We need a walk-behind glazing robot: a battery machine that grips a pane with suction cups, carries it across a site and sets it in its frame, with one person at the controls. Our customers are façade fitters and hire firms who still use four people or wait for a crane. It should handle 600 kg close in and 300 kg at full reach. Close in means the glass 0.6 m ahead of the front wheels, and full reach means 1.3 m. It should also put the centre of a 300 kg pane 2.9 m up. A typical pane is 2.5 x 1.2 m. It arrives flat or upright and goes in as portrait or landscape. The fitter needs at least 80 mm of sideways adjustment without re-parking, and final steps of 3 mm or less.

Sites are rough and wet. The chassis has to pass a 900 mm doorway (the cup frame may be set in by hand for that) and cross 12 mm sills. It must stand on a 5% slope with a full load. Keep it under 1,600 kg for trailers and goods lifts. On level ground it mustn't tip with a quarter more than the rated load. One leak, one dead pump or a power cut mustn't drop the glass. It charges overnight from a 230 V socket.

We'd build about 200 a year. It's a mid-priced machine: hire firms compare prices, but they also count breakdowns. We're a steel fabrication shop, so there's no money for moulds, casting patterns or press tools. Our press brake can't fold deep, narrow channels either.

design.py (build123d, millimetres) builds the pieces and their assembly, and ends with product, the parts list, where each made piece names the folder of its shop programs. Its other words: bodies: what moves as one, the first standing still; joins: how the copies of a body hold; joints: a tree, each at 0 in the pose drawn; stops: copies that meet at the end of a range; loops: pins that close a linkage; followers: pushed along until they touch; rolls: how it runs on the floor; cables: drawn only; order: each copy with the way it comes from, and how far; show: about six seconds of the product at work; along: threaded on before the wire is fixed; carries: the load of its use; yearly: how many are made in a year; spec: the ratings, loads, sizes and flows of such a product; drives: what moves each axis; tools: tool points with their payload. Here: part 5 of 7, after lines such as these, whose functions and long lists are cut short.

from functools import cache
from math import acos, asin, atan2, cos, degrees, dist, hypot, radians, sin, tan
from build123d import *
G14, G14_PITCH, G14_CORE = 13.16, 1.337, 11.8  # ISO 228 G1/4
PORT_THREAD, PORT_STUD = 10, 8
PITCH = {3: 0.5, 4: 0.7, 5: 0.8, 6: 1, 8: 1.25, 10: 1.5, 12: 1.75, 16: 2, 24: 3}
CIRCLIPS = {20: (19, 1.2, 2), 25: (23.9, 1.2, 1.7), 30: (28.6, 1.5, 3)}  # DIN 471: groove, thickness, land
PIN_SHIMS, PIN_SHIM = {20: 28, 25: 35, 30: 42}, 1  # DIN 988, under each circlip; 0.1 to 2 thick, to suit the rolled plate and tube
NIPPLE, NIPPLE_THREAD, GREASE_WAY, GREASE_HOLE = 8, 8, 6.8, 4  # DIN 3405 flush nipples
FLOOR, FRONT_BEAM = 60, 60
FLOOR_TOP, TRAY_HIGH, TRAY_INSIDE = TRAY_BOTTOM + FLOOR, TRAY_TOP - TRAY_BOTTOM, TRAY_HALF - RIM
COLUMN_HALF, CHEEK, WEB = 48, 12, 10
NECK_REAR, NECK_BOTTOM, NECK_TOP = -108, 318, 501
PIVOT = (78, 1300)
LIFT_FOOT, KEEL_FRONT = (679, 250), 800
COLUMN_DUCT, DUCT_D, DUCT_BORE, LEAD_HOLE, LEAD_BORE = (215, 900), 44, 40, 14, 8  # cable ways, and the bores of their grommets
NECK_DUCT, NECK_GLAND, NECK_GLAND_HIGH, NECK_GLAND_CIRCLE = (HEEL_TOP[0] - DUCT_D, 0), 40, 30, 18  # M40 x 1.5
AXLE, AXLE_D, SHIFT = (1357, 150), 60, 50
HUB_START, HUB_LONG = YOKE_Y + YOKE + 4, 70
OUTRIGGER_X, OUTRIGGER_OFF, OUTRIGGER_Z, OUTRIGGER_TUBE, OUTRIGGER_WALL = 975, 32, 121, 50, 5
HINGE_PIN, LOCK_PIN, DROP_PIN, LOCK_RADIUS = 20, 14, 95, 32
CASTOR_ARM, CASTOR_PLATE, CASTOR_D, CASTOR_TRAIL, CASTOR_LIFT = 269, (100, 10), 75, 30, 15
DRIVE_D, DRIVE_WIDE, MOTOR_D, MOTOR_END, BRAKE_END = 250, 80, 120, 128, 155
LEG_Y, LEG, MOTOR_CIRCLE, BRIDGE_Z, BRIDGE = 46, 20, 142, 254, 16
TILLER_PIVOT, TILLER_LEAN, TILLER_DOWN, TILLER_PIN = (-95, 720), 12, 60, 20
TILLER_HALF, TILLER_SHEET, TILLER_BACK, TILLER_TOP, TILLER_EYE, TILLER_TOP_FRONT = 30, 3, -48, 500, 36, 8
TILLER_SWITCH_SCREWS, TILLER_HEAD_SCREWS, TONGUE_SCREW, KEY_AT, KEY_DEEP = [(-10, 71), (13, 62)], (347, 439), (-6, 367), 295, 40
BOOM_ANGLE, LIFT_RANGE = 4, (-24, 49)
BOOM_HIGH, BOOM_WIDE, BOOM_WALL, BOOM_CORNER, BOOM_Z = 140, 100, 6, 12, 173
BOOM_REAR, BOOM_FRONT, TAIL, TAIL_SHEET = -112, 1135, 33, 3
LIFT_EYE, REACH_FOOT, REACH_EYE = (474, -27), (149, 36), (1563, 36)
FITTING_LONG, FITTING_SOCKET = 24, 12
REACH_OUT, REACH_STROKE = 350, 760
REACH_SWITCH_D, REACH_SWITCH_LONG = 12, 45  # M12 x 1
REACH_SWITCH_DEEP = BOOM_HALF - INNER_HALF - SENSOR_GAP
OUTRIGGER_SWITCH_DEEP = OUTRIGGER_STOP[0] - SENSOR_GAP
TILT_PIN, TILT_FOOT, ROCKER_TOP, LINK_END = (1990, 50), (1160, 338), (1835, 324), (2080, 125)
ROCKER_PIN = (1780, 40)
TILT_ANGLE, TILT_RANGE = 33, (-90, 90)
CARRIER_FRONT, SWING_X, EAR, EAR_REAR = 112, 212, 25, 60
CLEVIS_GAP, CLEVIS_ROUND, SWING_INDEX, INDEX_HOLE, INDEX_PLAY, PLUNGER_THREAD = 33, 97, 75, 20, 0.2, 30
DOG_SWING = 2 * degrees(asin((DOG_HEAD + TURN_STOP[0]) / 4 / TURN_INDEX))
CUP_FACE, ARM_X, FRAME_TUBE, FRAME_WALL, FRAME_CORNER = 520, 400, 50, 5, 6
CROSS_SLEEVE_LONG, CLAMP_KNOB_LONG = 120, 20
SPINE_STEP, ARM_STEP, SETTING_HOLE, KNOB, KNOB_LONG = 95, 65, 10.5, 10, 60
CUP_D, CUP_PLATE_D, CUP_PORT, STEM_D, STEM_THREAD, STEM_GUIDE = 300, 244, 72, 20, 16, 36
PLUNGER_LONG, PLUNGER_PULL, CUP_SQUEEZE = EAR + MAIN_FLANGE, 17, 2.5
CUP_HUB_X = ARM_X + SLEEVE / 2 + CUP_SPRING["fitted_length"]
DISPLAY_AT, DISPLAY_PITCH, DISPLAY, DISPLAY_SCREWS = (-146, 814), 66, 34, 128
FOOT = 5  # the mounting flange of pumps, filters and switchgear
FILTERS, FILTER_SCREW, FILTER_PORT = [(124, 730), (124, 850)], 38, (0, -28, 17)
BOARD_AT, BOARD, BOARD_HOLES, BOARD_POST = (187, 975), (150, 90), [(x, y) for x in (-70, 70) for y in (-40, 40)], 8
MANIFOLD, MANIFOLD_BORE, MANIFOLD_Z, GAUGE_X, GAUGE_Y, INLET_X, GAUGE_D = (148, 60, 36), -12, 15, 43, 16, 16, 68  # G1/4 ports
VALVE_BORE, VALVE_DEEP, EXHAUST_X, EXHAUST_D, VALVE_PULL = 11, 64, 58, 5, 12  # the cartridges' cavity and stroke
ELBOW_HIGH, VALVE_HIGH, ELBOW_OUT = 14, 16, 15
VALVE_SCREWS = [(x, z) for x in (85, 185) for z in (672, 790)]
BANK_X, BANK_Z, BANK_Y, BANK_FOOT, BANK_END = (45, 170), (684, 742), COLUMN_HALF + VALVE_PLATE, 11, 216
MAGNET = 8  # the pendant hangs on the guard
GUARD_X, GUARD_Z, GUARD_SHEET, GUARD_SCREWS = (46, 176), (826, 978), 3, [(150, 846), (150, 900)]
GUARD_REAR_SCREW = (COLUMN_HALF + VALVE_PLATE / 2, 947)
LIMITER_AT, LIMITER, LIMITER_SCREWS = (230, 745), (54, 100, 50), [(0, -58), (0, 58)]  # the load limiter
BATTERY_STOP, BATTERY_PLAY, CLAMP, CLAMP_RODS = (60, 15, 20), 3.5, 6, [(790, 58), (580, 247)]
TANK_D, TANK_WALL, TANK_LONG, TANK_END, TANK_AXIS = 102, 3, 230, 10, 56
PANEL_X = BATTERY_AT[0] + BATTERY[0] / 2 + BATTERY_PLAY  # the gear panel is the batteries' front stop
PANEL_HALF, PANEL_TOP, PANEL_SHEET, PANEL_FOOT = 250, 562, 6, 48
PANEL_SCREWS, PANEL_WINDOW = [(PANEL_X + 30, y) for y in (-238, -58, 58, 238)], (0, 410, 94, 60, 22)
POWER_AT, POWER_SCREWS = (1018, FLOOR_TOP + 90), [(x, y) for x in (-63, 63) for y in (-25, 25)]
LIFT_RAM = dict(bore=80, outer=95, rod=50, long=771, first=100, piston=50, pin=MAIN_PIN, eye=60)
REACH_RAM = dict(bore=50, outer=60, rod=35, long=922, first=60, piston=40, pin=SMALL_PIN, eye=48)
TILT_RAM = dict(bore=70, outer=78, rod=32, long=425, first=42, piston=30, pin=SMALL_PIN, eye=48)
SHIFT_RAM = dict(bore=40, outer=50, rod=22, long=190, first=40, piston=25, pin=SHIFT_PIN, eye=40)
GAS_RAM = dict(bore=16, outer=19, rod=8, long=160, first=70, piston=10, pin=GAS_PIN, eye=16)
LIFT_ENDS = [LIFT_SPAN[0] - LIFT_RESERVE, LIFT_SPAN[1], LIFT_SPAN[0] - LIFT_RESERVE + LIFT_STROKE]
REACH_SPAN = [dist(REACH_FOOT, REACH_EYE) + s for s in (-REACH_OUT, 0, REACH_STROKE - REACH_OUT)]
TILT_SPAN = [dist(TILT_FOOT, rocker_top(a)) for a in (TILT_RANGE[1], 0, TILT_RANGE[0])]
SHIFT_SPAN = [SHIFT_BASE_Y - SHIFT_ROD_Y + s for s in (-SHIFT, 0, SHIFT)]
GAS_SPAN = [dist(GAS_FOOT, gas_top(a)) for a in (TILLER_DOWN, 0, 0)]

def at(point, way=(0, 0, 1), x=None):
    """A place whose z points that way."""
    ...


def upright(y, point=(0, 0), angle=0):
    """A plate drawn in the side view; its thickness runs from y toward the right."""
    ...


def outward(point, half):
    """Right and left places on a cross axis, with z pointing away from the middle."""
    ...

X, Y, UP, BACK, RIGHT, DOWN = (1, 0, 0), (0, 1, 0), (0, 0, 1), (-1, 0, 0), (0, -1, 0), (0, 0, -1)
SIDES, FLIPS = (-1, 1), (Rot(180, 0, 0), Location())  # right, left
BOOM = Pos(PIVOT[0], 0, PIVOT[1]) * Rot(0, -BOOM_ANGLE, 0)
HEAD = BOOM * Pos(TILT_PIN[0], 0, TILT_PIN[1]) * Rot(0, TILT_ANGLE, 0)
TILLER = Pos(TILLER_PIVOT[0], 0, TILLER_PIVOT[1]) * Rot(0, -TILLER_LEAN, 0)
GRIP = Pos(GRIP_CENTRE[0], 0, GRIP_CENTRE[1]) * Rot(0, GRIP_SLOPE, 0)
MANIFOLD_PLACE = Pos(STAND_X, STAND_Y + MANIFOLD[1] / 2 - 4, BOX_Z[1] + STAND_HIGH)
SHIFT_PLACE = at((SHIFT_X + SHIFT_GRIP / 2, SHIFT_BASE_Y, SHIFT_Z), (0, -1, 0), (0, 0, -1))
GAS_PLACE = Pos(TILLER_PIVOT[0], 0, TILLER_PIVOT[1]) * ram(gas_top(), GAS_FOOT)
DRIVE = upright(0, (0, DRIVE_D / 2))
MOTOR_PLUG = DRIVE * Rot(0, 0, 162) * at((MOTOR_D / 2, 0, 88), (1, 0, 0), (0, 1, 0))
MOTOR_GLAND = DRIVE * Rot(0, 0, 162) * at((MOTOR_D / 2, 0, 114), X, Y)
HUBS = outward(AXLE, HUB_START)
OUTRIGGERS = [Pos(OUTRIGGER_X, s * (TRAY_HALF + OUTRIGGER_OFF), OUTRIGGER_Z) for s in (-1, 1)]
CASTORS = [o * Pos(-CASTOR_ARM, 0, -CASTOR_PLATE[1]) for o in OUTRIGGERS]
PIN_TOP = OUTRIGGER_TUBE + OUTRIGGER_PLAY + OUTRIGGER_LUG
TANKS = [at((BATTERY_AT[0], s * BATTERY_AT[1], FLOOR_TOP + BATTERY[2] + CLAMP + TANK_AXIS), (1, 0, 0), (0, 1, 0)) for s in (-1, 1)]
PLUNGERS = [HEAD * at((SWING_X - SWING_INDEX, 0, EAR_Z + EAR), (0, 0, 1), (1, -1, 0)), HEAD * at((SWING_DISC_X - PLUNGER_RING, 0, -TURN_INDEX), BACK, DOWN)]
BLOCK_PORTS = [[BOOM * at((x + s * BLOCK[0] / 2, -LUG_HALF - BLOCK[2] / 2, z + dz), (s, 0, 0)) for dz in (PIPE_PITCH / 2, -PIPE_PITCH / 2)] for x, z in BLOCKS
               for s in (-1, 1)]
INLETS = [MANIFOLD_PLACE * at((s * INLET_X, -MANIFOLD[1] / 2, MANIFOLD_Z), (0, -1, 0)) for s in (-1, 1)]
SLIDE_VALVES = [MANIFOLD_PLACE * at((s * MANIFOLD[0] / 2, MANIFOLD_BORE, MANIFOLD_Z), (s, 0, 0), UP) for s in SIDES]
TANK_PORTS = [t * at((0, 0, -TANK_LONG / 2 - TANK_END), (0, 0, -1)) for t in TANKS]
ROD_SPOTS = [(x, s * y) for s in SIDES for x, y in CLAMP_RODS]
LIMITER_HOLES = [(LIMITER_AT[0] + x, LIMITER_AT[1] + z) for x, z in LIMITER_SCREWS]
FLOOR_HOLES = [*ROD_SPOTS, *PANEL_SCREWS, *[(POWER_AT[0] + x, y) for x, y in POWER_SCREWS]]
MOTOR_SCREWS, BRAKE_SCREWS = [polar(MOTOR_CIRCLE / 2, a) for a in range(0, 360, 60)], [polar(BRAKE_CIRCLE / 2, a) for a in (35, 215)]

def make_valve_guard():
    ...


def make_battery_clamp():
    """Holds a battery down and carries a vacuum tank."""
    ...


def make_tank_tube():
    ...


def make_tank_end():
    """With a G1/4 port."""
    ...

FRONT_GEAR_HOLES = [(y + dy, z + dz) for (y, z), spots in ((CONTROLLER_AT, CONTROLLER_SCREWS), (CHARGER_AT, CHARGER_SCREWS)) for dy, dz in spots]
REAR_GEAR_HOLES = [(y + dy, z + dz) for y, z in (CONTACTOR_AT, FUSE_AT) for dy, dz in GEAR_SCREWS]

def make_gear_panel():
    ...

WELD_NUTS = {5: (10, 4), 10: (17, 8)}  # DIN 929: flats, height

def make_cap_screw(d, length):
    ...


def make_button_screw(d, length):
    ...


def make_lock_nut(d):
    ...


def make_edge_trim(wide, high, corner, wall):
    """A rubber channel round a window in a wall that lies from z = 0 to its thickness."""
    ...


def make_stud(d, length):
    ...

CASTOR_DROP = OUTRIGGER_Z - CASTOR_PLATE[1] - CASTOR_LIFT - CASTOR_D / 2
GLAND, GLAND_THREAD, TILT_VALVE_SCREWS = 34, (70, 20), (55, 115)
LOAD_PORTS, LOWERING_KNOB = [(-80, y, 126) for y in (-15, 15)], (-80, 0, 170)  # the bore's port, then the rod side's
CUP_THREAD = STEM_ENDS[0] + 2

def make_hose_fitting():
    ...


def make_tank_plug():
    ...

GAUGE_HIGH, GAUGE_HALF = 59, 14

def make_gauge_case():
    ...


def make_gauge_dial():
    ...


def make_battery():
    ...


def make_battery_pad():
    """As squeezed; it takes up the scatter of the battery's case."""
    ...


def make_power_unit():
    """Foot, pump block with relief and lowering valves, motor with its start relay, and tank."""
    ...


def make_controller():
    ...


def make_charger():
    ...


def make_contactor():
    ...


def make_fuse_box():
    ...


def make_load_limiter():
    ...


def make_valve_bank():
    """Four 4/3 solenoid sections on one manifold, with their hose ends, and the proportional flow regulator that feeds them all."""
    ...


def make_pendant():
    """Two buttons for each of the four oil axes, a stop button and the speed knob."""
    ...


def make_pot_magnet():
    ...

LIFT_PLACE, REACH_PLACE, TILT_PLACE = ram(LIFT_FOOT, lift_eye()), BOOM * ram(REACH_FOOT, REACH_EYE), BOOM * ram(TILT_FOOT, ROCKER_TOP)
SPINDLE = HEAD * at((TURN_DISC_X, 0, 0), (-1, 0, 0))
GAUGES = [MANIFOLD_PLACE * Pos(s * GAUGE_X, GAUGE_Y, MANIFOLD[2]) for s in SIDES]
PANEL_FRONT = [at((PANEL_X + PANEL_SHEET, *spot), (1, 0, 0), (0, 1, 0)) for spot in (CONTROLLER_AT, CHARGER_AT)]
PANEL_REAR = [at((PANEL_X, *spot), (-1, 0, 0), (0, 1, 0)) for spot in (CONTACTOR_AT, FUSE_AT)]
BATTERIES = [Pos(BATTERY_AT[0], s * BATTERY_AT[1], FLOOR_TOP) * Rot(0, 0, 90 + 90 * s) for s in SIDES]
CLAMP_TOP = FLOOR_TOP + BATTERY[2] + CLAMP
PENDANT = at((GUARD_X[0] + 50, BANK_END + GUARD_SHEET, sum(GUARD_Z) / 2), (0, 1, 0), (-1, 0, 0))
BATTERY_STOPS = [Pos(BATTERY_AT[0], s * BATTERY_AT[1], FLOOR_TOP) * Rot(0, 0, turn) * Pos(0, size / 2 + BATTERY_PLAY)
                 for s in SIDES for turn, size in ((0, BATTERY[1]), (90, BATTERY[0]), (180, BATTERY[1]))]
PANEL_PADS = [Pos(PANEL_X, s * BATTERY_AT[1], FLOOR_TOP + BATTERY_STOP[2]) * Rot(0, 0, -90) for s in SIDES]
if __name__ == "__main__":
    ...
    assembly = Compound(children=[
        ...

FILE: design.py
        *[g * make_gauge_case() for g in GAUGES],  # Gauge case
        *[g * upright(6 - GAUGE_HALF, (0, GAUGE_HIGH)) * make_gauge_dial() for g in GAUGES],  # Gauge dial
        *[p * make_hose_fitting() for p in BLOCK_PORTS[0] + BLOCK_PORTS[3] + INLETS + TANK_PORTS],  # Hose fitting
        Location() * make_valve_bank(),  # Valve bank-1

        *[at((x, BANK_Y + BANK_FOOT, z), (0, 1, 0)) * make_cap_screw(8, 20) for x, z in VALVE_SCREWS],  # Bank screw
        Location() * make_valve_guard(),  # Valve guard-1
        *[at((x, BANK_END + GUARD_SHEET, z), (0, 1, 0)) * make_button_screw(6, 10) for x, z in GUARD_SCREWS],  # Guard screw
        at((GUARD_X[0], *GUARD_REAR_SCREW), BACK) * make_button_screw(5, 10),  # Guard rear screw-1
        outward(LIMITER_AT, BANK_Y)[1] * make_load_limiter(),  # Load limiter-1
        *[outward(p, BANK_Y + FOOT)[1] * make_cap_screw(5, 12) for p in LIMITER_HOLES],  # Limiter screw
        PENDANT * make_pot_magnet(),  # Pendant magnet-1
        PENDANT * Pos(0, 0, MAGNET) * make_pendant(),  # Pendant-1

        Pos(POWER_AT[0], 0, FLOOR_TOP) * make_power_unit(),  # Power unit-1
        *[Pos(POWER_AT[0] + x, y, FLOOR_TOP + 10) * make_cap_screw(8, 25) for x, y in POWER_SCREWS],  # Power unit screw
        upright(0) * make_gear_panel(),  # Gear panel-1
        at((PANEL_X, *PANEL_WINDOW[:2]), X, Y) * make_edge_trim(*PANEL_WINDOW[2:], PANEL_SHEET),  # Panel trim-1
        *[Pos(*p, FLOOR_TOP + PANEL_SHEET) * make_cap_screw(8, 20) for p in PANEL_SCREWS],  # Panel screw
        PANEL_FRONT[0] * make_controller(),  # Controller-1
        PANEL_FRONT[1] * make_charger(),  # Charger-1
        PANEL_REAR[0] * make_contactor(),  # Contactor-1
        PANEL_REAR[1] * make_fuse_box(),  # Fuse box-1
        *[at((PANEL_X + PANEL_SHEET + FOOT, *p), (1, 0, 0)) * make_cap_screw(5, 10) for p in FRONT_GEAR_HOLES],  # Gear screw
        *[at((PANEL_X - FOOT, *p), (-1, 0, 0)) * make_cap_screw(5, 10) for p in REAR_GEAR_HOLES],  # Gear screw
        *[p * make_battery_pad() for p in BATTERY_STOPS + PANEL_PADS],  # Battery pad
        *[p * make_battery() for p in BATTERIES],  # Battery
        *[Pos(*p, FLOOR_TOP - 15 + 250) * make_stud(8, 250) for p in ROD_SPOTS],  # Battery rod
        *[Pos(0, 0, CLAMP_TOP - CLAMP / 2) * f * Pos(0, 0, -CLAMP / 2) * make_battery_clamp() for f in FLIPS],  # Battery clamp
        *[Pos(*p, CLAMP_TOP) * make_lock_nut(8) for p in ROD_SPOTS],  # Battery nut
        *[t * make_tank_tube() for t in TANKS],  # Tank tube
        *[t * Pos(0, 0, z) * make_tank_end() for t in TANKS for z in (-TANK_LONG / 2 - TANK_END, TANK_LONG / 2)],  # Tank end
        *[t * Pos(0, 0, TANK_LONG / 2 + TANK_END) * make_tank_plug() for t in TANKS],  # Tank plug
        *[MANIFOLD_PLACE * at((s * GAUGE_X, -MANIFOLD[1] / 2, MANIFOLD_Z), RIGHT) * make_tank_plug() for s in SIDES],  # Manifold plug
    ])


# ---------------------------------------------------------------- product
YELLOW, BLACK, ZINC = "#f8a812 paint", "#232428 paint", "zinc steel"
S355, S235, DC01, SHAFTING = "structural steel S355", "mild steel S235", "steel DC01", "hardened shaft steel"
BRONZE, ACETAL, ALUMINIUM = "phosphor bronze", "acetal (POM)", "aluminium 6061-T6"


def made(material, finish, names):
    return {name: {"folder": name.lower().replace(" ", "_"), "material": material, "finish": finish} for name in names.split(", ")}


def standard(size, names, finish=ZINC):
    return {name: {"bought": size, "finish": finish} for name in names.split(", ")}


def unit(name, finish, material, grams, *threads, **more):
    return {"bought": name, "finish": finish, "material": material, "grams": grams, **({"threads": list(threads)} if threads else {}), **more}


def thread(male, d, start, way, length, pitch=None):
    return {"male": male, "d": d, "pitch": pitch or PITCH[d], "from": list(start), "to": list(Vector(start) + Vector(way) * length)}


def cylinder(size, span):
    """Cylinders are ordered to their stroke."""
    return f"hydraulic cylinder {size['bore']}/{size['rod']} x {span[2] - span[0]:.0f}, 210 bar, with PTFE-lined eyes"


def named(text):
    """The list "Rocker 1-2, Rocker web, Link pin 2" gives Rocker-1, Rocker-2, Rocker web-1 and Link pin-2; "@head" is a group."""
    copies = []
    for item in text.split(", "):
        name, _, numbers = (item, "", "1") if item in PIECES else item.rpartition(" ")
        first, _, last = numbers.partition("-")
        copies += [item] if item[0] == "@" else [f"{name}-{k}" for k in range(int(first), int(last or first) + 1)]
    return copies


def shims(circlips):
    """Each circlip's shim has its number."""
    return circlips.replace("Circlip", "Shim")


def spot(place, *point):
    return [round(v, 3) for v in (place * Pos(*point)).position]


def way(place, *direction):
    return [round(v, 6) for v in (place * Pos(*direction)).position - place.position]


def side_spot(place, point):
    return spot(place, point[0], 0, point[1])


G14_STUD = thread(True, G14, (0, 0, 0), DOWN, PORT_STUD, G14_PITCH)
DRIVE_UNIT = "wheel gear motor 24 V 1200 W, brushless, 25:1, with Hall sensors and wheel 250 x 80"
TILLER_UNIT = "stacker tiller head 24 V with belly button, butterfly throttle, horn, lift buttons and battery gauge"
LIFT_UNIT = cylinder(LIFT_RAM, LIFT_ENDS) + ", with 4:1 load-holding valve and hand lowering knob"
REACH_UNIT = cylinder(REACH_RAM, REACH_SPAN) + ", with load-holding valve"
TILT_UNIT, SHIFT_UNIT = cylinder(TILT_RAM, TILT_SPAN), cylinder(SHIFT_RAM, SHIFT_SPAN)
GAS_UNIT, PLUNGER_UNIT = "gas spring 19/8, 800 N", "spring index plunger M30 x 1.5, hardened pin 20, with lever"
CASTOR_UNIT, VALVE_UNIT = "low machine castor, swivel, cast polyamide wheel 75 x 40, 900 kg", "hand slide valve 3/2, cartridge G1/4, with NBR seals, detent and release catch"
THRUST_UNIT, SPINDLE_UNIT = "needle thrust bearing AXK 120155 with two AS washers", "needle thrust bearing AXK 3047 with an AS and an LS washer"
KEY_UNIT = "key switch 22 mm, 24 V 10 A, with two keys on a ring"
CUP_UNIT, GAUGE_UNIT = "vacuum cup 300, NBR on aluminium, 100 kg", "vacuum gauge 63, 0 to -100 kPa, G1/4"
PLUG_HOLE, GLAND_HOLE = DRIVE.inverse() * MOTOR_PLUG, DRIVE.inverse() * MOTOR_GLAND
TONGUE = GRIP.inverse() * TILLER

PIECES = {
    **made(S355, YELLOW, "Floor, Battery stop, Tray side, Tray back, Front beam, Ledge, Column cheek, Neck deck, Neck sole, Neck end, Heel, Column back, "
                         "Column front, Column cap, Pivot boss, Steering tube, Steering stop, Box post, Valve plate, Axle bracket, Shift beam, Outrigger lug, "
                         "Outrigger stop, Hood back right, Hood back left, Hood side, Nose plate, Axle yoke, Shift lug, Outrigger root, Outrigger arm, "
                         "Outrigger cap, Castor plate, Steering crank, Tiller lug, Boom tube, Boom cheek, Lift lug, Collar right, Collar left, Collar top, Rocker, "
                         "Rocker web, Curved link, Link tie, Carrier side, Carrier ear, Lower ear, Carrier web"),
    **made(DC01, YELLOW, "Nose crown, Nose bevel right, Nose bevel left, Lid crown, Lid bevel right, Lid bevel left, Lid skirt, Boom tail, Boom tail side"),
    **made(S355, BLACK, "Steering shaft, Fork bridge, Fork leg, Inner tube, Inner cap, Goose neck, Goose neck tie, Pin keeper, Tiller shell, Tiller side, "
                        "Tiller front"),
    **made(S235, BLACK, "Counterweight, Weight handle, Battery clamp, Tank tube, Tank end"),
    **made(DC01, BLACK, "Hatch, Box shell, Box top, Box bottom, Box door, Valve stand, Valve guard"),
    **made(S355, ZINC, "Swing plate, Swing disc, Index disc, Spindle, Hub sleeve, Spine, Cross arm, Sleeve, Cross sleeve, Stem guide"),
    **made(S235, ZINC, "Weight bar, Weight cap, Hub collar, Hub spacer, Eye spacer, Gear panel, Centring disc, Plunger ring"),
    **made("steel C45", ZINC, "Lock pin, Boom pin, Stop dog, Spindle cap"),
    **made("alloy steel 42CrMo4", ZINC, "Cup stem, Hinge pin"),
    **made(SHAFTING, "chrome", "Front axle, Guide bar, Tiller pin, Lift foot pin, Lift pin, Telescope pin, Shoe pin, Nose pin, Tilt pin, Link pin, Swing pin, "
                               "Shift pin"),
    **made(BRONZE, "bronze", "Axle bush, Guide bush, Boom bush, Mouth pad"),
    **made(ACETAL, "black plastic", "Tail pad, Mouth shoe"),
    **made(ALUMINIUM, "aluminium", "Pipe block, Cup manifold, Valve manifold"),
    **made("stainless steel 304", "stainless steel", "Vacuum pipe, Cup spring, Mouth shim, Tail shim"),
    **made("FR4", "green plastic", "Vacuum board"),
    **standard("ISO7380 M4x8", "Switch screw"), **standard("ISO7380 M4x12", "Tiller switch screw"), **standard("ISO7380 M4x20", "Plug screw"),
    **standard("ISO7380 M5x10", "Hatch screw, Door screw, Stand screw, Column screw, Guard rear screw"),
    **standard("ISO7380 M6x10", "Lid screw, Guard screw"), **standard("ISO7380 M6x16", "Tiller screw"),
    **standard("ISO7380 M8x16", "Keeper screw", "blackened steel"),
    **standard("ISO4762 M3x6", "Board screw"), **standard("ISO4762 M5x10", "Gear screw, Boom sensor screw"),
    **standard("ISO4762 M5x12", "Pump screw, Limiter screw"), **standard("ISO4762 M5x60", "Cup manifold screw"),
    **standard("ISO4762 M5x45", "Manifold screw", "blackened steel"), **standard("ISO4762 M5x6", "End screw", "blackened steel"),
    **standard("ISO4762 M6x12", "Castor screw"),
    **standard("ISO4762 M8x16", "Box screw"), **standard("ISO4762 M8x20", "Panel screw, Bank screw"), **standard("ISO4762 M8x25", "Power unit screw"),
    **standard("ISO4762 M8x30", "Motor screw"), **standard("ISO7380 M3x8", "Inlet screw, Cell screw"), **standard("ISO7380 M5x25", "Shoe screw"),
    **standard("ISO4762 M5x8", "Earth screw"),
    **standard("ISO4762 M8x35", "Block screw", "blackened steel"), **standard("ISO10642 M6x16", "Top pad screw"),
    **standard("ISO10642 M6x20", "Side pad screw"),
    **standard("ISO10642 M12x35", "Weight screw"), **standard("ISO4017 M12x40", "Yoke bolt"),
    **standard("ROD M8x250", "Battery rod"),
    **standard("ISO7040 M6", "Tongue nut"), **standard("ISO7040 M8", "Battery nut"), **standard("ISO7040 M16", "Stem nut"),
    **standard("ISO7040 M24", "Nut M24"),
    **standard("ISO7089 M16", "Stem washer"), **standard("ISO2338 12x80", "Crank pin", "steel"),
    **standard("ISO2338 8x45", "Gas spring pin", "steel"), **standard("ISO2338 8x60", "Gas spring top pin", "steel"),
    **standard("ISO2338 12x20", "Rotation stop", "steel"),
    **standard("ISO7089 M20", "Tiller washer"), **standard("ISO4762 M5x30", "Brake screw"), **standard("ISO4762 M6x45", "Tilt valve screw", "blackened steel"),
    **{f"Circlip {d}": unit(f"circlip DIN 471 {d} x {CIRCLIPS[d][1]}", "steel", "spring steel", round(d / 9, 1), flexible=True) for d in CIRCLIPS},
    **{f"Shim {d}": unit(f"shim ring DIN 988 {d} x {big} x {PIN_SHIM}", "steel", "steel", round(big**2 / 340)) for d, big in PIN_SHIMS.items()},
    "Tongue screw": unit("shoulder screw ISO 7379, 8 x 60, M6", "blackened steel", "steel", 30, thread(True, 6, (0, 0, -2 * TILLER_HALF), DOWN, 11)),
    "Hub pin": unit("ball lock pin 10 x 65, spring-loaded, with pull ring", "stainless steel", "stainless steel", 55),
    "Hose grommet": unit("grommet 8 x 14 for a 3 mm wall", "black rubber", "rubber EPDM", 2),
    "Hatch grommet": unit("grommet 8 x 14 for a 2 mm wall", "black rubber", "rubber EPDM", 2),
    "Side bush": unit("headed cable bush 8 x 14 for a 6 mm wall", "black plastic", "PA6", 1),
    "Duct grommet": unit("grommet 40 x 44 for a 3 mm wall", "black rubber", "rubber EPDM", 6),
    "Column grommet": unit("grommet 40 x 44 for a 12 mm wall", "black rubber", "rubber EPDM", 8),
    "Hood trim": unit("edge trim for a 6 mm wall, 300 long", "black rubber", "rubber EPDM", 12),
    "Panel trim": unit("edge trim for a 6 mm wall, 270 long", "black rubber", "rubber EPDM", 11),
    "Neck gland": unit("cable gland M40 x 1.5 with an insert for four cables", "black plastic", "PA6", 55, thread(True, NECK_GLAND, (0, 0, 0), UP, WEB, 1.5)),
    "Weld nut": unit("weld nut DIN 929 M10", ZINC, "steel", 10, thread(False, KNOB, (0, 0, 0), UP, WELD_NUTS[KNOB][1])),
    "Box nut": unit("weld nut DIN 929 M5", BLACK, "steel", 2, thread(False, 5, (0, 0, 0), UP, WELD_NUTS[5][1])),
    "Star knob": unit("star knob screw DIN 6336, 40, M10 x 60", "black plastic", "PA6-GF30", 52, thread(True, KNOB, (0, 0, 0), DOWN, KNOB_LONG)),
    "Clamp knob": unit("star knob screw DIN 6336, 40, M10 x 20", "black plastic", "PA6-GF30", 32, thread(True, KNOB, (0, 0, 0), DOWN, CLAMP_KNOB_LONG)),
    "Hose clamp": unit("twin pipe clamp DIN 3015-3, size 2, 13 mm, with cover plate", "black plastic", "PP", 55),
    "Earth tag": unit("ring terminal M5 on a toothed washer", "nickel", "brass", 2),
    "Steering nut": unit("locknut KM7, M35 x 1.5, self-locking", "steel", "steel", 55, thread(False, 35, (0, 0, 0), UP, 8, 1.5)),
    "Panel nut": unit("locking ring M22 x 1.5", "black plastic", "PA6-GF30", 3, thread(False, 22, (0, 0, 0), UP, 6, 1.5)),
    "Board post": unit("hexagon spacer M3 x 8, male and female", "brass", "brass", 2, thread(True, 3, (0, 0, 0), DOWN, 5),
                       thread(False, 3, (0, 0, BOARD_POST), DOWN, 6)),
    "Wiper": unit("rod wiper 60 x 70 x 5, metal case", "black rubber", "rubber NBR", 12),
    "Bellows": unit("rubber bellows 116 x 58", "black rubber", "rubber CR", 120),
    "Hub washer": unit("heavy washer DIN 6340, 25 x 60 x 8", ZINC, "steel", 145),
    "Wheel bearing inner": unit("ball bearing 6210-2RS", "steel", "steel", 160),
    "Wheel bearing outer": unit("ball bearing 6210-2RS", "blackened steel", "steel", 300),
    "Steering cone": unit("tapered roller bearing 32007", "steel", "steel", 130),
    "Steering cup": unit("tapered roller bearing 32007", "steel", "steel", 95),
    "Lower cone": unit("tapered roller bearing 32010", "steel", "steel", 230),
    "Lower cup": unit("tapered roller bearing 32010", "steel", "steel", 150),
    "Steering seal": unit("shaft seal 60 x 80 x 8, with its lip outside", "black rubber", "rubber NBR", 28),
    "Rotation seal": unit("slewing ring lip seal, NBR strip 4 x 9, bonded to a ring of 161", "black rubber", "rubber NBR", 16),
    "Thrust cage": unit(THRUST_UNIT, "steel", "steel", 190),
    "Thrust race": unit(THRUST_UNIT, "steel", "steel", 58),
    "Spindle cage": unit(SPINDLE_UNIT, "steel", "steel", 16),
    "Spindle race": unit(SPINDLE_UNIT, "steel", "steel", 22),
    "Head bush": unit("flanged bush 30 x 36 x 17, manganese bronze with graphite plugs, 100 MPa", "bronze", "bronze", 65),
    "Link bush": unit("plain bush ISO 3547, 25 x 28 x 12, PTFE on steel, 140 MPa", "steel", "steel", 11),
    "Spindle bush": unit("plain bush 30 x 36 x 20, manganese bronze with graphite plugs, 100 MPa", "bronze", "bronze", 48),
    "Grease nipple": unit("flush grease nipple DIN 3405 A, M8", ZINC, "steel", 3, thread(True, NIPPLE, (0, 0, 0), DOWN, 5.5)),
    "Front wheel": unit("wheel 300 x 95, solid polyurethane lug tyre on a steel centre, 1500 kg", "#26272a paint", "steel", 11000),
    "Drive motor": unit(DRIVE_UNIT, "#55565a paint", "steel", 19000, *[thread(False, 8, (*p, LEG_Y), DOWN, 12) for p in MOTOR_SCREWS],
                        *[thread(False, 5, (*p, MOTOR_END), DOWN, 12) for p in BRAKE_SCREWS],
                        thread(False, 4, spot(PLUG_HOLE, 0, 0, 0), way(PLUG_HOLE, 0, 0, -1), 8),
                        thread(False, 12, spot(GLAND_HOLE, 0, 0, 0), way(GLAND_HOLE, *DOWN), 8, 1.5)),
    "Drive brake": unit("spring-applied brake 24 V 30 W, 16 N m", "#83847f paint", "steel", 2500),
    "Drive wheel": unit(DRIVE_UNIT, "black rubber", "steel", 9500),
    "Motor plug": unit("keyed plug, 8 poles, for brake and Hall sensors", "white plastic", "PA6", 20),
    "Motor gland": unit("cable gland M12 x 1.5", "black plastic", "PA6", 4, thread(True, 12, (0, 0, 0), DOWN, 6, 1.5)),
    "Castor top": unit(CASTOR_UNIT, ZINC, "steel", 310),
    "Castor fork": unit(CASTOR_UNIT, ZINC, "steel", 390),
    "Castor wheel": unit(CASTOR_UNIT, "#4a2a30 plastic", "PA6", 220),
    "Tiller head": unit(TILLER_UNIT, "#26272b plastic", "PA6-GF30", 1500,
                        *[thread(False, 6, spot(TONGUE, TILLER_BACK + TILLER_SHEET, 0, z), way(TONGUE, 1, 0, 0), 16) for z in TILLER_HEAD_SCREWS]),
    "Tiller cover": unit(TILLER_UNIT, "#a4a8ab plastic", "ABS", 300),
    "Belly button": unit(TILLER_UNIT, "#cf3317 plastic", "ABS", 90),
    "Butterfly": unit(TILLER_UNIT, "#a4a8ab plastic", "ABS", 40),
    "Tiller switch": unit("inductive switch 24 V 200 mA, 4 mm range", "black plastic", "PA6", 25,
                          *[thread(False, 4, (x, TILLER_SHEET - TILLER_HALF, z), (0, 1, 0), 14) for x, z in TILLER_SWITCH_SCREWS]),
    "Key switch": unit(KEY_UNIT, "black plastic", "zinc", 70, thread(True, 22, (0, 0, 0), DOWN, 16, 1.5)),
    "Spare key": unit(KEY_UNIT, "nickel", "brass", 8),
    "Gas spring tube": unit(GAS_UNIT, BLACK, "steel", 170),
    "Gas spring rod": unit(GAS_UNIT, "chrome", "steel", 90),
    "Lift barrel": unit(LIFT_UNIT, BLACK, "steel", 20000, thread(True, GLAND_THREAD[0], (0, 0, LIFT_RAM["long"]), UP, GLAND_THREAD[1], 2),
                        *[thread(False, G14, p, X, PORT_THREAD, G14_PITCH) for p in LOAD_PORTS]),
    "Lift gland": unit(LIFT_UNIT, "steel", "steel", 1100, thread(False, GLAND_THREAD[0], (0, 0, 0), UP, GLAND_THREAD[1] + 2, 2)),
    "Lift rod": unit(LIFT_UNIT, "chrome", "steel", 15000),
    "Telescope barrel": unit(REACH_UNIT, BLACK, "steel", 9000),
    "Telescope rod": unit(REACH_UNIT, "chrome", "steel", 9000),
    "Tilt barrel": unit(TILT_UNIT, BLACK, "steel", 5600, *[thread(False, 6, (-54, 0, z), (1, 0, 0), 10) for z in TILT_VALVE_SCREWS]),
    "Tilt valve": unit("double load-holding valve, flanged, 210 bar", ZINC, "steel", 1400),
    "Tilt rod": unit(TILT_UNIT, "chrome", "steel", 3500),
    "Shift barrel": unit(SHIFT_UNIT, BLACK, "steel", 1800),
    "Shift rod": unit(SHIFT_UNIT, "chrome", "steel", 1100),
    "Plunger body": unit(PLUNGER_UNIT, ZINC, "steel", 260, thread(True, PLUNGER_THREAD, (0, 0, 0), DOWN, PLUNGER_LONG, 1.5)),
    "Plunger pin": unit(PLUNGER_UNIT, "blackened steel", "steel", 400),
    "Cup plate": unit(CUP_UNIT, "aluminium", "aluminium", 1900, thread(False, 16, (0, 0, CUP_HUB_X), UP, CUP_THREAD),
                      thread(False, G14, (CUP_PORT, 0, CUP_FACE - 30), UP, PORT_THREAD, G14_PITCH)),
    "Cup seal": unit(CUP_UNIT, "black rubber", "rubber NBR", 550),
    "Hose fitting": unit("push-in fitting G1/4, 8 mm", "nickel", "brass", 18, G14_STUD),
    "Hose elbow": unit("push-in swivel elbow G1/4, 8 mm", "nickel", "brass", 24, G14_STUD),
    "Pipe fitting": unit("compression fitting G1/4, 10 mm", "nickel", "brass", 32, G14_STUD),
    "Cup valve": unit("angle shut-off valve G1/4, 8 mm", "nickel", "brass", 35, G14_STUD),
    "Tank plug": unit("sealing plug G1/4", "nickel", "brass", 16, G14_STUD),
    "Manifold plug": unit("sealing plug G1/4", "nickel", "brass", 16, G14_STUD),
    "Spare plug": unit("sealing plug G1/4, black", "blackened steel", "steel", 15, G14_STUD),
    "Outlet tee": unit("push-in swivel tee G1/4, 8 and 6 mm", "nickel", "brass", 30, G14_STUD),
    "Slide valve": unit(VALVE_UNIT, "nickel", "brass", 70, G14_STUD),
    "Valve spool": unit(VALVE_UNIT, "aluminium", "aluminium", 100),
    "Gauge case": unit(GAUGE_UNIT, "chrome", "stainless steel", 160, G14_STUD),
    "Gauge dial": unit(GAUGE_UNIT, "white paint", "aluminium", 8),
    "Vacuum pump": unit("diaphragm vacuum pump 24 V 50 W, 35 l/min, -85 kPa", "aluminium", "aluminium", 1100),
    "Vacuum filter": unit("vacuum filter with water trap, check valve and 8 mm sockets", "grey plastic", "PA6", 120,
                          thread(False, G14, FILTER_PORT, Y, PORT_THREAD, G14_PITCH)),
    "Pump switch": unit("vacuum switch G1/4, 24 V 1 A, closes at -65 and opens at -75 kPa", "brass", "brass", 60, G14_STUD),
    "Vacuum selector": unit("selector switch 22 mm, two poles, 24 V 10 A", "black plastic", "PA6", 45, thread(True, 22, (0, 0, 0), DOWN, 14, 1.5)),
    "Load sensor": unit("pressure transducer G1/4, 24 V, 250 bar, 4 to 20 mA", "stainless steel", "stainless steel", 80, G14_STUD),
    "Boom sensor": unit("inclinometer 24 V, 120 degrees, 4 to 20 mA", "black plastic", "PA6", 45),
    "Reach switch": unit("inductive switch M12 x 1, 24 V 200 mA, 4 mm range", "nickel", "brass", 30,
                         thread(True, REACH_SWITCH_D, (0, 0, 0), DOWN, REACH_SWITCH_DEEP, 1)),
    "Outrigger switch": unit("inductive switch M12 x 1, 24 V 200 mA, 4 mm range", "nickel", "brass", 30,
                             thread(True, REACH_SWITCH_D, (0, 0, 0), DOWN, OUTRIGGER_SWITCH_DEEP, 1)),
    "Load limiter": unit("programmable load moment limiter 24 V 5 A, with inclinometer, switched and proportional valve outputs and sounder", "black plastic", "PA6", 380),
    "Vacuum switch": unit("twin digital vacuum switch 24 V, closed while both sides are below -60 kPa", "grey plastic", "ABS", 110,
                          *[thread(False, 4, (0, s * DISPLAY_SCREWS / 2, 0), DOWN, 6) for s in SIDES]),
    "Siren cell": unit("9 V block battery 6LR61, 500 mAh, in a closed holder", "black plastic", "ABS", 66),
    "Stop button": unit("emergency stop button 22 mm, 24 V 10 A, latching", "red plastic", "PA6", 60, thread(True, 22, (0, 0, 0), DOWN, 14, 1.5)),
    "Lamp": unit("pilot lamp 22 mm, LED 24 V 0.5 W", "green plastic", "PC", 20, thread(True, 22, (0, 0, 0), DOWN, 14, 1.5)),
    "Siren": unit("panel siren 22 mm with red flashing LED, 6 to 28 V 60 mA, 100 dB(A) at 1 m, IP65", "#7d1d18 plastic", "PC", 30, thread(True, 22, (0, 0, 0), DOWN, 14, 1.5)),
    "Battery": unit("lead-acid battery 12 V 120 Ah, deep cycle", "dark grey plastic", "ABS", 36000),
    "Battery pad": unit("self-adhesive sponge strip 20 x 5, 60 long", "black rubber", "rubber EPDM", 1),
    "Power unit": unit("hydraulic power unit 24 V 2000 W, 2.5 cm3, 160 bar, 6 l tank, 150 A start relay", "dark grey paint", "steel", 24000),
    "Controller": unit("traction controller 24 V 120 A with brake output", "black plastic", "aluminium", 1200),
    "Charger": unit("battery charger 230 V to 24 V 18 A, isolated, with thermal cut-out", "aluminium", "aluminium", 2200),
    "Mains inlet": unit("inlet IEC 60320 C14, 250 V, with 4 A fuse and insulating boot", "black plastic", "PA6", 20),
    "Contactor": unit("main contactor 24 V 200 A", "black plastic", "PA6", 450),
    "Fuse box": unit("fuse box with negative bar: 200 A main, 25 A charger, 16 A vacuum and 16 A control fuse", "black plastic", "PA6", 150),
    "Valve bank": unit("valve bank, four 4/3 solenoid sections 24 V 30 W, with compensated proportional flow regulator 0 to 7 l/min, 24 V 20 W", "#77786f paint", "steel", 13700,
                       *[thread(False, 6, (x, BANK_END, z), (0, -1, 0), 8) for x, z in GUARD_SCREWS]),
    "Pendant": unit("pendant 24 V, eight buttons, speed knob and stop, 5 m lead", "black plastic", "ABS", 450, thread(False, 5, (0, 0, 0), UP, 10)),
    "Pendant magnet": unit("pot magnet 42 with M5 stud", "nickel", "neodymium magnet", 70, thread(True, 5, (0, 0, MAGNET), UP, 8)),
    "Pane": unit("float glass 2550 x 1220 x 10", "clear", "glass", 77800, prop=True),
}
PIECES["Floor"]["threads"] = [thread(False, 8, (x, y, FLOOR), DOWN, 18) for x, y in FLOOR_HOLES]

# ---------------------------------------------------------------- bodies and joins
HANDS = (("right", 1, -1), ("left", 2, 1))  # name, copy, side

# The sleeves slide to other setting holes when their knobs are out, and the stems float on their springs; both are drawn fast in the cup frame
# The pane is held by the cups' vacuum, and stands in their body
BODIES = {
    "frame": [],
    "axle": named("Front axle, Guide bar, Axle yoke 1-2, Shift lug 1-2, Yoke bolt 1-2, Shift pin 2, Circlip 20 5-6, Hub collar 1-2, "
                  "Wheel bearing inner 1-4, Hub spacer 1-2, Hub washer 1-2, Nut M24 1-2"),
    "shift barrel": named("Shift barrel"),
    "shift rod": named("Shift rod"),
    "right wheel": named("Front wheel 1, Wheel bearing outer 1-2"),
    "left wheel": named("Front wheel 2, Wheel bearing outer 3-4"),
    "fork": named("Steering shaft, Fork bridge, Fork leg, Drive motor, Drive brake, Brake screw 1-2, Motor screw 1-6, Motor plug, Plug screw, Motor gland, "
                  "Steering seal, Lower cone, Steering cone, Steering nut, Bellows, Steering crank, Crank pin, Tiller lug 1-2, Gas spring pin"),
    "drive wheel": named("Drive wheel"),
    "tiller": named("Tiller shell, Tiller side, Tiller front, Hose grommet 1, Tiller pin, Tiller washer 1-2, Circlip 20 1-2, Gas spring top pin, "
                    "Tongue screw, Tongue nut, Tiller switch, Tiller switch screw 1-2, Key switch, Spare key, Panel nut 5, Tiller head, Tiller cover, "
                    "Belly button, Butterfly 1-2, Tiller screw 1-2"),
    "gas tube": named("Gas spring tube"),
    "gas rod": named("Gas spring rod"),
    "boom": named("Boom tube, Boom tail, Boom tail side 1-2, Boom cheek 1-2, Lift lug 1-2, Collar right, Collar left, Collar top, Mouth shim 1-3, "
                  "Mouth pad 1-3, Side pad screw 1-2, Top pad screw, Mouth shoe, Shoe screw, Shoe pin, Circlip 30 13-14, Boom pin, Pin keeper, Keeper screw, "
                  "Lift pin, Circlip 30 3-4, Telescope pin, Circlip 25 1-2, Pipe block 1-2, Hose clamp 1-2, Block screw 1-4, Pipe fitting 1-4, "
                  "Vacuum pipe 1-2, Hose fitting 1-4, Reach switch, Boom sensor, Boom sensor screw 1-2, Grease nipple 5"),
    "lift barrel": named("Lift barrel, Lift gland, Load sensor 1-2"),
    "lift rod": named("Lift rod"),
    "inner boom": named("Inner tube, Inner cap, Tail shim 1-8, Tail pad 1-8, Goose neck 1-2, Goose neck tie, Nose pin, Circlip 25 3-4, Tilt pin 1-3, "
                        "Circlip 30 5-10, Eye spacer 1-2"),
    "telescope barrel": named("Telescope barrel"),
    "telescope rod": named("Telescope rod"),
    "tilt barrel": named("Tilt barrel, Tilt valve, Tilt valve screw 1-2"),
    "tilt rod": named("Tilt rod"),
    "rocker": named("Rocker 1-2, Rocker web, Head bush 1-2, Link pin 1, Circlip 25 5-6"),
    "link": named("Curved link 1-2, Link tie, Link bush 1-4"),
    "carrier": named("Carrier side 1-2, Carrier ear, Lower ear, Carrier web, Head bush 3-4, Link pin 2, Circlip 25 7-8, Swing pin, Circlip 30 11-12, "
                     "Plunger body 1"),
    "swing plunger": named("Plunger pin 1"),
    "clevis": named("Swing plate 1-2, Swing disc, Head bush 5-6, Spindle bush, Thrust race, Spindle cage, Plunger ring, Plunger body 2, Grease nipple 6"),
    "stop dog": named("Stop dog"),
    "red valve": named("Valve spool 1"),
    "blue valve": named("Valve spool 2"),
    "rotation plunger": named("Plunger pin 2"),
    "cup frame": named("Spindle, Centring disc, Thrust cage, Spindle race, Index disc, Rotation seal, Rotation stop, Spindle cap, Nut M24 3, "
                       "Hub sleeve, Spine, Hub pin 1-2, Cross arm 1-3, Sleeve 1-8, Cross sleeve 1-3, Weld nut 1-14, Clamp knob 1-3, "
                       "Star knob 1-11, End screw 1-8, Stem guide 1-6, Cup stem 1-6, Cup spring 1-12, Stem washer 1-6, Stem nut 1-6, Cup plate 1-6, "
                       "Cup seal 1-6, Hose elbow 1-8, Cup manifold 1-2, Cup manifold screw 1-4, Spare plug 1-4, Cup valve 1-6, Pane"),
}
for hand, k, _ in HANDS:
    BODIES[f"{hand} outrigger"] = named(f"Outrigger root {k}, Outrigger arm {k}, Outrigger cap {k}, Castor plate {k}, Castor top {k}, Castor screw {4 * k - 3}-{4 * k}")
    BODIES[f"{hand} castor"] = named(f"Castor fork {k}")
    BODIES[f"{hand} castor wheel"] = named(f"Castor wheel {k}")
    BODIES[f"{hand} lock pin"] = named(f"Lock pin {k}")
for copies in BODIES.values():
    copies += [shims(copy) for copy in copies if copy.startswith("Circlip")]


def joined(how, these, those):
    """Each of these with each of those."""
    return [[a, b, how] for a in named(these) for b in named(those)]


def paired(how, these, those):
    """These with those, one by one."""
    return [[a, b, how] for a, b in zip(named(these), named(those), strict=True)]


# Welds are MAG fillets of 0.7 x the thinner wall; the hood, the box and the tiller are TIG-seamed and dressed flush.
# No weld lies in the batteries' pockets. The chassis is bored and reamed before the hood's and the nose's sheets are welded on.
# Screws without a lock nut are set with thread locker, the dowels with retaining compound, and G1/4 threads with sealant.
JOINS = [
    *joined("weld", "Floor", "Tray side 1-2, Tray back 1-2, Front beam, Column cheek 1-2, Battery stop 1-6"),
    *joined("weld", "Front beam", "Tray side 1-2, Axle bracket 1-2"),
    *paired("weld", "Tray back 1-2, Tray back 1-2, Ledge 1-2, Ledge 1-2", "Tray side 1-2, Column cheek 1-2, Tray side 1-2, Tray back 1-2"),
    *joined("weld", "Column cheek 1-2", "Neck deck, Neck sole, Neck end, Heel, Column back, Column front, Column cap, Pivot boss"),
    *joined("weld", "Steering tube", "Neck deck, Neck sole"),
    *joined("weld", "Steering stop", "Neck sole"),
    *joined("weld", "Column cheek 1", "Box post 1-4"),
    *joined("weld", "Column cheek 2", "Valve plate"),
    *joined("weld", "Axle bracket 1-2", "Shift beam 1-2, Nose plate"),
    *joined("weld", "Tray side 1", "Outrigger lug 1-2"),
    *joined("weld", "Tray side 2", "Outrigger lug 3-4"),
    *paired("weld", "Outrigger lug 1-4", "Outrigger stop 1, Outrigger stop 1-2, Outrigger stop 2"),
    *paired("weld", "Hood back right, Hood back left, Hood back right, Hood back left", "Column cheek 1-2, Hood side 1-2"),
    *paired("weld", "Hood side 1-2, Hood side 1-2", "Ledge 1-2, Nose bevel right, Nose bevel left"),
    *joined("weld", "Nose crown", "Nose bevel right, Nose bevel left, Nose plate"),
    *paired("weld", "Lid crown, Lid crown, Lid skirt 1-2", "Lid bevel right, Lid bevel left, Lid bevel right, Lid bevel left"),
    *paired("weld", "Counterweight 1-12", "Weight handle 1-12"),
    *joined("weld", "Axle yoke 1", "Shift lug 1-2"),
    *paired("weld", "Outrigger arm 1-2, Outrigger arm 1-2, Outrigger arm 1-2", "Outrigger root 1-2, Outrigger cap 1-2, Castor plate 1-2"),
    *joined("weld", "Fork bridge", "Steering shaft, Fork leg"),
    *joined("weld", "Steering crank", "Tiller lug 1-2"),
    *paired("weld", "Tiller shell, Tiller shell, Tiller side", "Tiller side, Tiller front, Tiller front"),
    *joined("weld", "Boom tube", "Boom tail, Boom tail side 1-2, Boom cheek 1-2, Lift lug 1-2, Collar right, Collar left, Collar top"),
    *joined("weld", "Boom tail", "Boom tail side 1-2"),
    *joined("weld", "Collar top", "Collar right, Collar left"),
    *joined("weld", "Boom pin", "Pin keeper"),
    *joined("weld", "Inner tube", "Inner cap, Goose neck 1-2, Goose neck tie"),
    *joined("weld", "Goose neck tie", "Goose neck 1-2"),
    *joined("weld", "Rocker web", "Rocker 1-2"),
    *joined("weld", "Link tie", "Curved link 1-2"),
    *joined("weld", "Carrier side 1-2", "Carrier ear, Lower ear, Carrier web"),
    *joined("weld", "Swing disc", "Swing plate 1-2"),
    *joined("weld", "Index disc", "Spindle, Hub sleeve"),
    *paired("weld", "Sleeve 1, Hub sleeve, Sleeve 2", "Cross sleeve 1-3"),
    *paired("weld", "Sleeve 1-2, Cross sleeve 1-3, Sleeve 3-8, Cross sleeve 1-3, Sleeve 3-8", "Weld nut 1-14, Stem guide 1-6"),
    *joined("weld", "Box shell", "Box top, Box bottom, Box nut 1-10"),
    *joined("weld", "Box top", "Box nut 11-12"),
    *joined("weld", "Valve stand", "Box nut 13-14"),
    *paired("weld", "Tank end 1-4, Tank end 1-4", "Tank tube 1, Tank tube 1-2, Tank tube 2, Battery clamp 1, Battery clamp 1-2, Battery clamp 2"),

    *joined("press", "Pivot boss", "Boom bush 1-2"),
    *paired("press", "Axle bush 1-2, Guide bush 1-2, Wiper 1-2", "Axle bracket 1-2, Axle bracket 1-2, Axle bush 1-2"),
    *paired("press", "Wheel bearing outer 1-4", "Front wheel 1, Front wheel 1-2, Front wheel 2"),
    *joined("press", "Steering tube", "Lower cup, Steering cup"),
    *joined("press", "Steering shaft", "Steering seal, Lower cone, Steering cone, Crank pin, Bellows"),
    *joined("press", "Crank pin", "Steering crank"),
    *joined("press", "Gas spring pin", "Tiller lug 1-2"),
    *joined("press", "Gas spring top pin", "Tiller shell, Tiller side"),
    *joined("press", "Rotation stop, Rotation seal", "Index disc"),
    *joined("press", "Inner tube", "Tail pad 1-8"),
    *paired("press", "Head bush 1-6, Spindle bush", "Rocker 1-2, Carrier side 1-2, Swing plate 1-2, Swing disc"),
    *paired("press", "Link bush 1-4", "Curved link 1, Curved link 1-2, Curved link 2"),
    *paired("crimp", "Pipe fitting 1-4", "Vacuum pipe 1-2, Vacuum pipe 1-2"),  # a nut and ferrule, which can be undone
    *paired("glue", "Battery pad 1-6", "Battery stop 1-6"),
    *joined("glue", "Gear panel", "Battery pad 7-8"),
    *joined("magnet", "Pendant magnet", "Valve guard"),
    *paired("rests", "Hinge pin 1-2", "Outrigger lug 2, Outrigger lug 4"),
    *paired("snap", "Hose grommet 1, Hatch grommet, Duct grommet", "Tiller front, Hatch, Box shell"),
    *joined("snap", "Hose grommet 2-5", "Box top"),
    *paired("snap", "Column grommet 1-2, Hood trim, Panel trim", "Column cheek 1-2, Hood back left, Gear panel"),
    *paired("glue", "Side bush 1-2", "Hood side 1-2"),
    *joined("snap", "Hub pin 1-2", "Hub sleeve, Spine"),  # its balls lock behind the sleeve until they are released, and it only passes through the spine
]
CLIPPED = {  # each pin with its two circlips, the right or rear one first
    "Tiller pin 1": "Circlip 20 1-2", "Shoe pin 1": "Circlip 30 13-14", "Telescope pin 1": "Circlip 25 1-2", "Nose pin 1": "Circlip 25 3-4",
    "Link pin 1": "Circlip 25 5-6", "Link pin 2": "Circlip 25 7-8", "Lift foot pin 1": "Circlip 30 1-2",
    "Lift pin 1": "Circlip 30 3-4", "Tilt pin 1": "Circlip 30 5-6", "Tilt pin 2": "Circlip 30 7-8", "Tilt pin 3": "Circlip 30 9-10",
    "Swing pin 1": "Circlip 30 11-12", "Shift pin 1": "Circlip 20 3-4", "Shift pin 2": "Circlip 20 5-6",
}
JOINS += [j for pin, rings in CLIPPED.items() for j in joined("snap", pin, rings)]

# ---------------------------------------------------------------- joints and drives
def joint(kind, name, on, moves, where, axis, span=None, **more):
    return {"name": name, "type": kind, "on": on, "moves": moves, "at": list(where), "axis": list(axis), **({"range": list(span)} if span else {}), **more}


def stop(name, value, between):
    return {"joint": name, "at": value, "between": named(between)}


WORLD, LOCK_LIFT = Location(), 120
ALONG_BOOM, HEAD_OUT, HEAD_UP = way(BOOM, *X), way(HEAD, *X), way(HEAD, *UP)
# The boom is raised to turn the pane, which would sweep the floor.
# The gas spring keeps no setting: it lifts the tiller back to its stop, and the plungers' own springs push their pins home
JOINTS = [
    joint("hinge", "steering", "frame", "fork", (0, 0, NECK_BOTTOM), UP, (-90, 90), holds_by="hand"),
    joint("hinge", "travel", "fork", "drive wheel", (0, 0, DRIVE_D / 2), Y),
    joint("hinge", "tiller", "fork", "tiller", spot(TILLER, 0, 0, 0), RIGHT, (0, TILLER_DOWN), holds_by=named("Gas spring tube, Gas spring rod")),
    joint("hinge", "gas spring eye", "tiller", "gas tube", spot(GAS_PLACE, 0, 0, 0), RIGHT),
    joint("slide", "gas spring", "gas tube", "gas rod", spot(GAS_PLACE, 0, 0, GAS_RAM["long"]), way(GAS_PLACE, *UP)),
    joint("slide", "side shift", "frame", "axle", side_spot(WORLD, AXLE), Y, (-SHIFT, SHIFT)),
    joint("hinge", "shift foot", "frame", "shift barrel", spot(SHIFT_PLACE, 0, 0, 0), X),
    joint("slide", "shift stroke", "shift barrel", "shift rod", spot(SHIFT_PLACE, 0, 0, SHIFT_RAM["long"]), RIGHT),
    joint("hinge", "lift", "frame", "boom", side_spot(WORLD, PIVOT), RIGHT, LIFT_RANGE),
    joint("hinge", "lift foot", "frame", "lift barrel", side_spot(WORLD, LIFT_FOOT), RIGHT),
    joint("slide", "lift stroke", "lift barrel", "lift rod", spot(LIFT_PLACE, 0, 0, LIFT_RAM["long"]), way(LIFT_PLACE, *UP)),
    joint("slide", "telescope", "boom", "inner boom", spot(BOOM, BOOM_FRONT, 0, BOOM_Z), ALONG_BOOM, (-REACH_OUT, REACH_STROKE - REACH_OUT)),
    joint("hinge", "telescope foot", "boom", "telescope barrel", side_spot(BOOM, REACH_FOOT), RIGHT),
    joint("slide", "telescope stroke", "telescope barrel", "telescope rod", spot(REACH_PLACE, 0, 0, REACH_RAM["long"]), ALONG_BOOM),
    joint("hinge", "tilt", "inner boom", "carrier", side_spot(BOOM, TILT_PIN), RIGHT, TILT_RANGE),
    joint("hinge", "rocker", "inner boom", "rocker", side_spot(BOOM, ROCKER_PIN), RIGHT),
    joint("hinge", "link", "rocker", "link", side_spot(BOOM, ROCKER_TOP), RIGHT),
    joint("hinge", "tilt foot", "inner boom", "tilt barrel", side_spot(BOOM, TILT_FOOT), RIGHT),
    joint("slide", "tilt stroke", "tilt barrel", "tilt rod", spot(TILT_PLACE, 0, 0, TILT_RAM["long"]), way(TILT_PLACE, *UP)),
    joint("slide", "swing lock", "carrier", "swing plunger", spot(PLUNGERS[0], 0, 0, 0), HEAD_UP, (0, PLUNGER_PULL),
          holds_by=named("Plunger body 1, Plunger pin 1")),
    joint("hinge", "swing", "carrier", "clevis", spot(HEAD, SWING_X, 0, 0), HEAD_UP, (-90, 90), after={"swing lock": PLUNGER_PULL},
          holds_by=named("Plunger pin 1, Swing plate 2")),
    joint("slide", "rotation lock", "clevis", "rotation plunger", spot(PLUNGERS[1], 0, 0, 0), way(PLUNGERS[1], *UP), (0, PLUNGER_PULL),
          holds_by=named("Plunger body 2, Plunger pin 2")),
    joint("hinge", "rotation", "clevis", "cup frame", spot(SPINDLE, 0, 0, 0), HEAD_OUT, (-180, 180), after={"rotation lock": PLUNGER_PULL, "lift": 15},
          holds_by=named("Plunger pin 2, Index disc")),
    joint("hinge", "stop dog", "clevis", "stop dog", spot(SPINDLE, 0, 0, 0), HEAD_OUT, (-DOG_SWING, DOG_SWING)),
]
STOPS = [
    stop("steering", -90, "Fork bridge, Steering stop"), stop("steering", 90, "Fork bridge, Steering stop"),
    stop("tiller", 0, "Tiller front, Tiller lug"), stop("tiller", TILLER_DOWN, "Tiller shell, Tiller lug"),
    stop("side shift", -SHIFT, "Shift rod, Shift barrel"), stop("side shift", SHIFT, "Shift rod, Shift barrel"),
    stop("telescope", -REACH_OUT, "Telescope rod, Telescope barrel"), stop("telescope", REACH_STROKE - REACH_OUT, "Telescope rod, Telescope barrel"),
    stop("swing", -90, "Swing plate 1, Carrier side 1"), stop("swing", 90, "Swing plate 1, Carrier side 2"),
    *[stop(lock, value, f"Plunger pin {k}, Plunger body {k}") for k, lock in ((1, "swing lock"), (2, "rotation lock")) for value in (0, PLUNGER_PULL)],
    *[stop("rotation", s * 180, "Stop dog, Swing disc") for s in SIDES], *[stop("stop dog", s * DOG_SWING, "Stop dog, Swing disc") for s in SIDES],
]
FOLLOWERS = [{"joint": "stop dog", "between": named("Stop dog, Rotation stop"), "pushed": True}]
VALVES = ("red valve", "blue valve")
for k, (valve, place) in enumerate(zip(VALVES, SLIDE_VALVES), 1):
    JOINTS.append(joint("slide", valve, "frame", valve, spot(place, 0, 0, 0), way(place, *UP), (0, VALVE_PULL), holds_by=named(f"Slide valve {k}, Valve spool {k}")))
    STOPS += [stop(valve, value, f"Valve spool {k}, Slide valve {k}") for value in (0, VALVE_PULL)]
for (hand, k, side), hub, arm, castor in zip(HANDS, HUBS, OUTRIGGERS, CASTORS):
    JOINTS += [
        joint("hinge", f"{hand} wheel", "axle", f"{hand} wheel", spot(hub, 0, 0, HUB_LONG / 2), Y),
        joint("slide", f"{hand} lock", "frame", f"{hand} lock pin", spot(arm, -LOCK_RADIUS, 0, PIN_TOP), UP, (0, LOCK_LIFT), comes_out=True),
        joint("hinge", f"{hand} outrigger", "frame", f"{hand} outrigger", spot(arm, 0, 0, OUTRIGGER_TUBE / 2), (0, 0, -side), (0, 90),
              after={f"{hand} lock": LOCK_LIFT}, holds_by=named(f"Lock pin {k}, Outrigger root {k}")),
        joint("hinge", f"{hand} castor", f"{hand} outrigger", f"{hand} castor", spot(castor, 0, 0, -8), UP),
        joint("hinge", f"{hand} castor wheel", f"{hand} castor", f"{hand} castor wheel", spot(castor, -CASTOR_TRAIL, 0, -CASTOR_DROP), Y),
    ]
    STOPS += [stop(f"{hand} outrigger", 0, f"Castor plate {k}, Tray side {k}"), stop(f"{hand} outrigger", 90, f"Outrigger root {k}, Outrigger stop {k}"),
              stop(f"{hand} lock", 0, f"Lock pin {k}, Outrigger lug {2 * k}")]

LOOPS = [{"between": bodies, "at": where, "axis": list(Y)} for bodies, where in (
    (["gas rod", "fork"], spot(GAS_PLACE, 0, 0, GAS_SPAN[1])), (["lift rod", "boom"], side_spot(BOOM, LIFT_EYE)),
    (["telescope rod", "inner boom"], side_spot(BOOM, REACH_EYE)),
    (["link", "carrier"], side_spot(BOOM, LINK_END)), (["tilt rod", "rocker"], side_spot(BOOM, ROCKER_TOP)))]
LOOPS.append({"between": ["shift rod", "axle"], "at": spot(SHIFT_PLACE, 0, 0, SHIFT_SPAN[1]), "axis": list(X)})

# Oil at 160 bar and 6.2 l/min. A compensated proportional regulator feeds all four sections; the limiter ramps it up and down at each press of a button,
# to the flow that the pendant's knob sets. Full speed takes 6.1 l/min to raise and 3.7 to lower, 5.9 to telescope out and 3.0 in.
# Creep is a tenth of that: the pane rises or sinks 9 to 13 mm/s and goes forward 5 mm/s, so that a tap moves it 1 to 2 mm.
# The relief valve sets the peak. Against each, what the rated load asks:
#   Tilt: 48.7 kN back on 116 to 140 mm, 5.6 kN m or more, against 3.4. Its lever shrinks toward both ends, to 2.0 kN m against 1.1 and 3.2 against 2.7.
#   Travel: 5.2 N m at 2200 rpm, 25:1, 4 km/h. The brake gives 3.2 kN at the tyre, but the load lifts that wheel, so its grip is the limit.
#   On a dry floor, telescope in, it holds 600 kg on 7% with the load downhill and on 17% with it uphill, and the empty machine on 25%. Loads go uphill.
# A cylinder's brake is its holding valve, or for the side shift the closed centre of its section
DRIVES = [
    {"joint": "travel", "by": named("Drive motor, Drive wheel"), "rated": 117, "peak": 290, "speed": 528, "brake": True},
    {"joint": "side shift", "by": named("Shift barrel, Shift rod"), "rated": 14000, "peak": 14000, "speed": 15, "brake": True},
    {"joint": "lift", "by": named("Lift barrel, Lift rod"), "rated": 30000, "peak": 30000, "speed": 2.5, "brake": True},
    {"joint": "telescope", "by": named("Telescope barrel, Telescope rod"), "rated": 16000, "peak": 16000, "speed": 50, "brake": True},
    {"joint": "tilt", "by": named("Tilt barrel, Tilt rod"), "rated": 5600, "peak": 5600, "speed": 7, "brake": True},
]

# ---------------------------------------------------------------- hoses and cables
def cable(d, finish, *route):
    """Through the points in turn; a name says on which body the points after it lie."""
    body, stops = "frame", []
    for item in route:
        if isinstance(item, str):
            body = item
        else:
            stops.append((body, Vector(item)))
    legs = [(b - a) / (b - a).dot(b - a) for (_, a), (_, b) in zip(stops, stops[1:])]
    ways = [(a + b).normalized() for a, b in zip([legs[0], *legs], [*legs, legs[-1]])]
    return {"d": d, "finish": finish, "through": [[body, [round(v, 1) for v in p], [round(v, 3) for v in w]] for (body, p), w in zip(stops, ways)]}


def on(place, *points):
    return [spot(place, *p) for p in points]


def out_of(fitting):
    return on(fitting, (0, 0, FITTING_LONG - 6), (0, 0, FITTING_LONG + 6))


def out_of_elbow(place, high=ELBOW_HIGH):
    return on(place, (ELBOW_OUT - 4, 0, high), (ELBOW_OUT + 8, 0, high))


def coil(turns, *axis):
    """A coiled hose round a curve, six points to the turn."""
    line, points = Edge.make_spline([Vector(p) for p in axis]), []
    for k in range(6 * turns + 1):
        centre, along = line @ (k / (6 * turns)), line % (k / (6 * turns))
        up = along.cross(Vector(Y)).normalized()
        points.append(centre + (up * cos(radians(60 * k)) + along.cross(up) * sin(radians(60 * k))) * COIL)
    return points


COIL, HOSE_BOW, RED, BLUE, RUBBER = 25, 28, "#e2452c plastic", "#2f6fd0 plastic", "black rubber"
RED_COIL = coil(14, *on(BOOM, (1265, -128, 135), (1420, -138, 88), (1620, -140, 62), (1770, -135, 35), (1805, -120, -90)))
BLUE_COIL = coil(21, *on(BOOM, (1270, -90, 105), (1450, -90, 84), (1700, -92, 82), (1900, -95, 40)), *on(HEAD, (80, -135, -40), (215, -175, 15)))
DUCT_X, DUCT_Z = COLUMN_DUCT
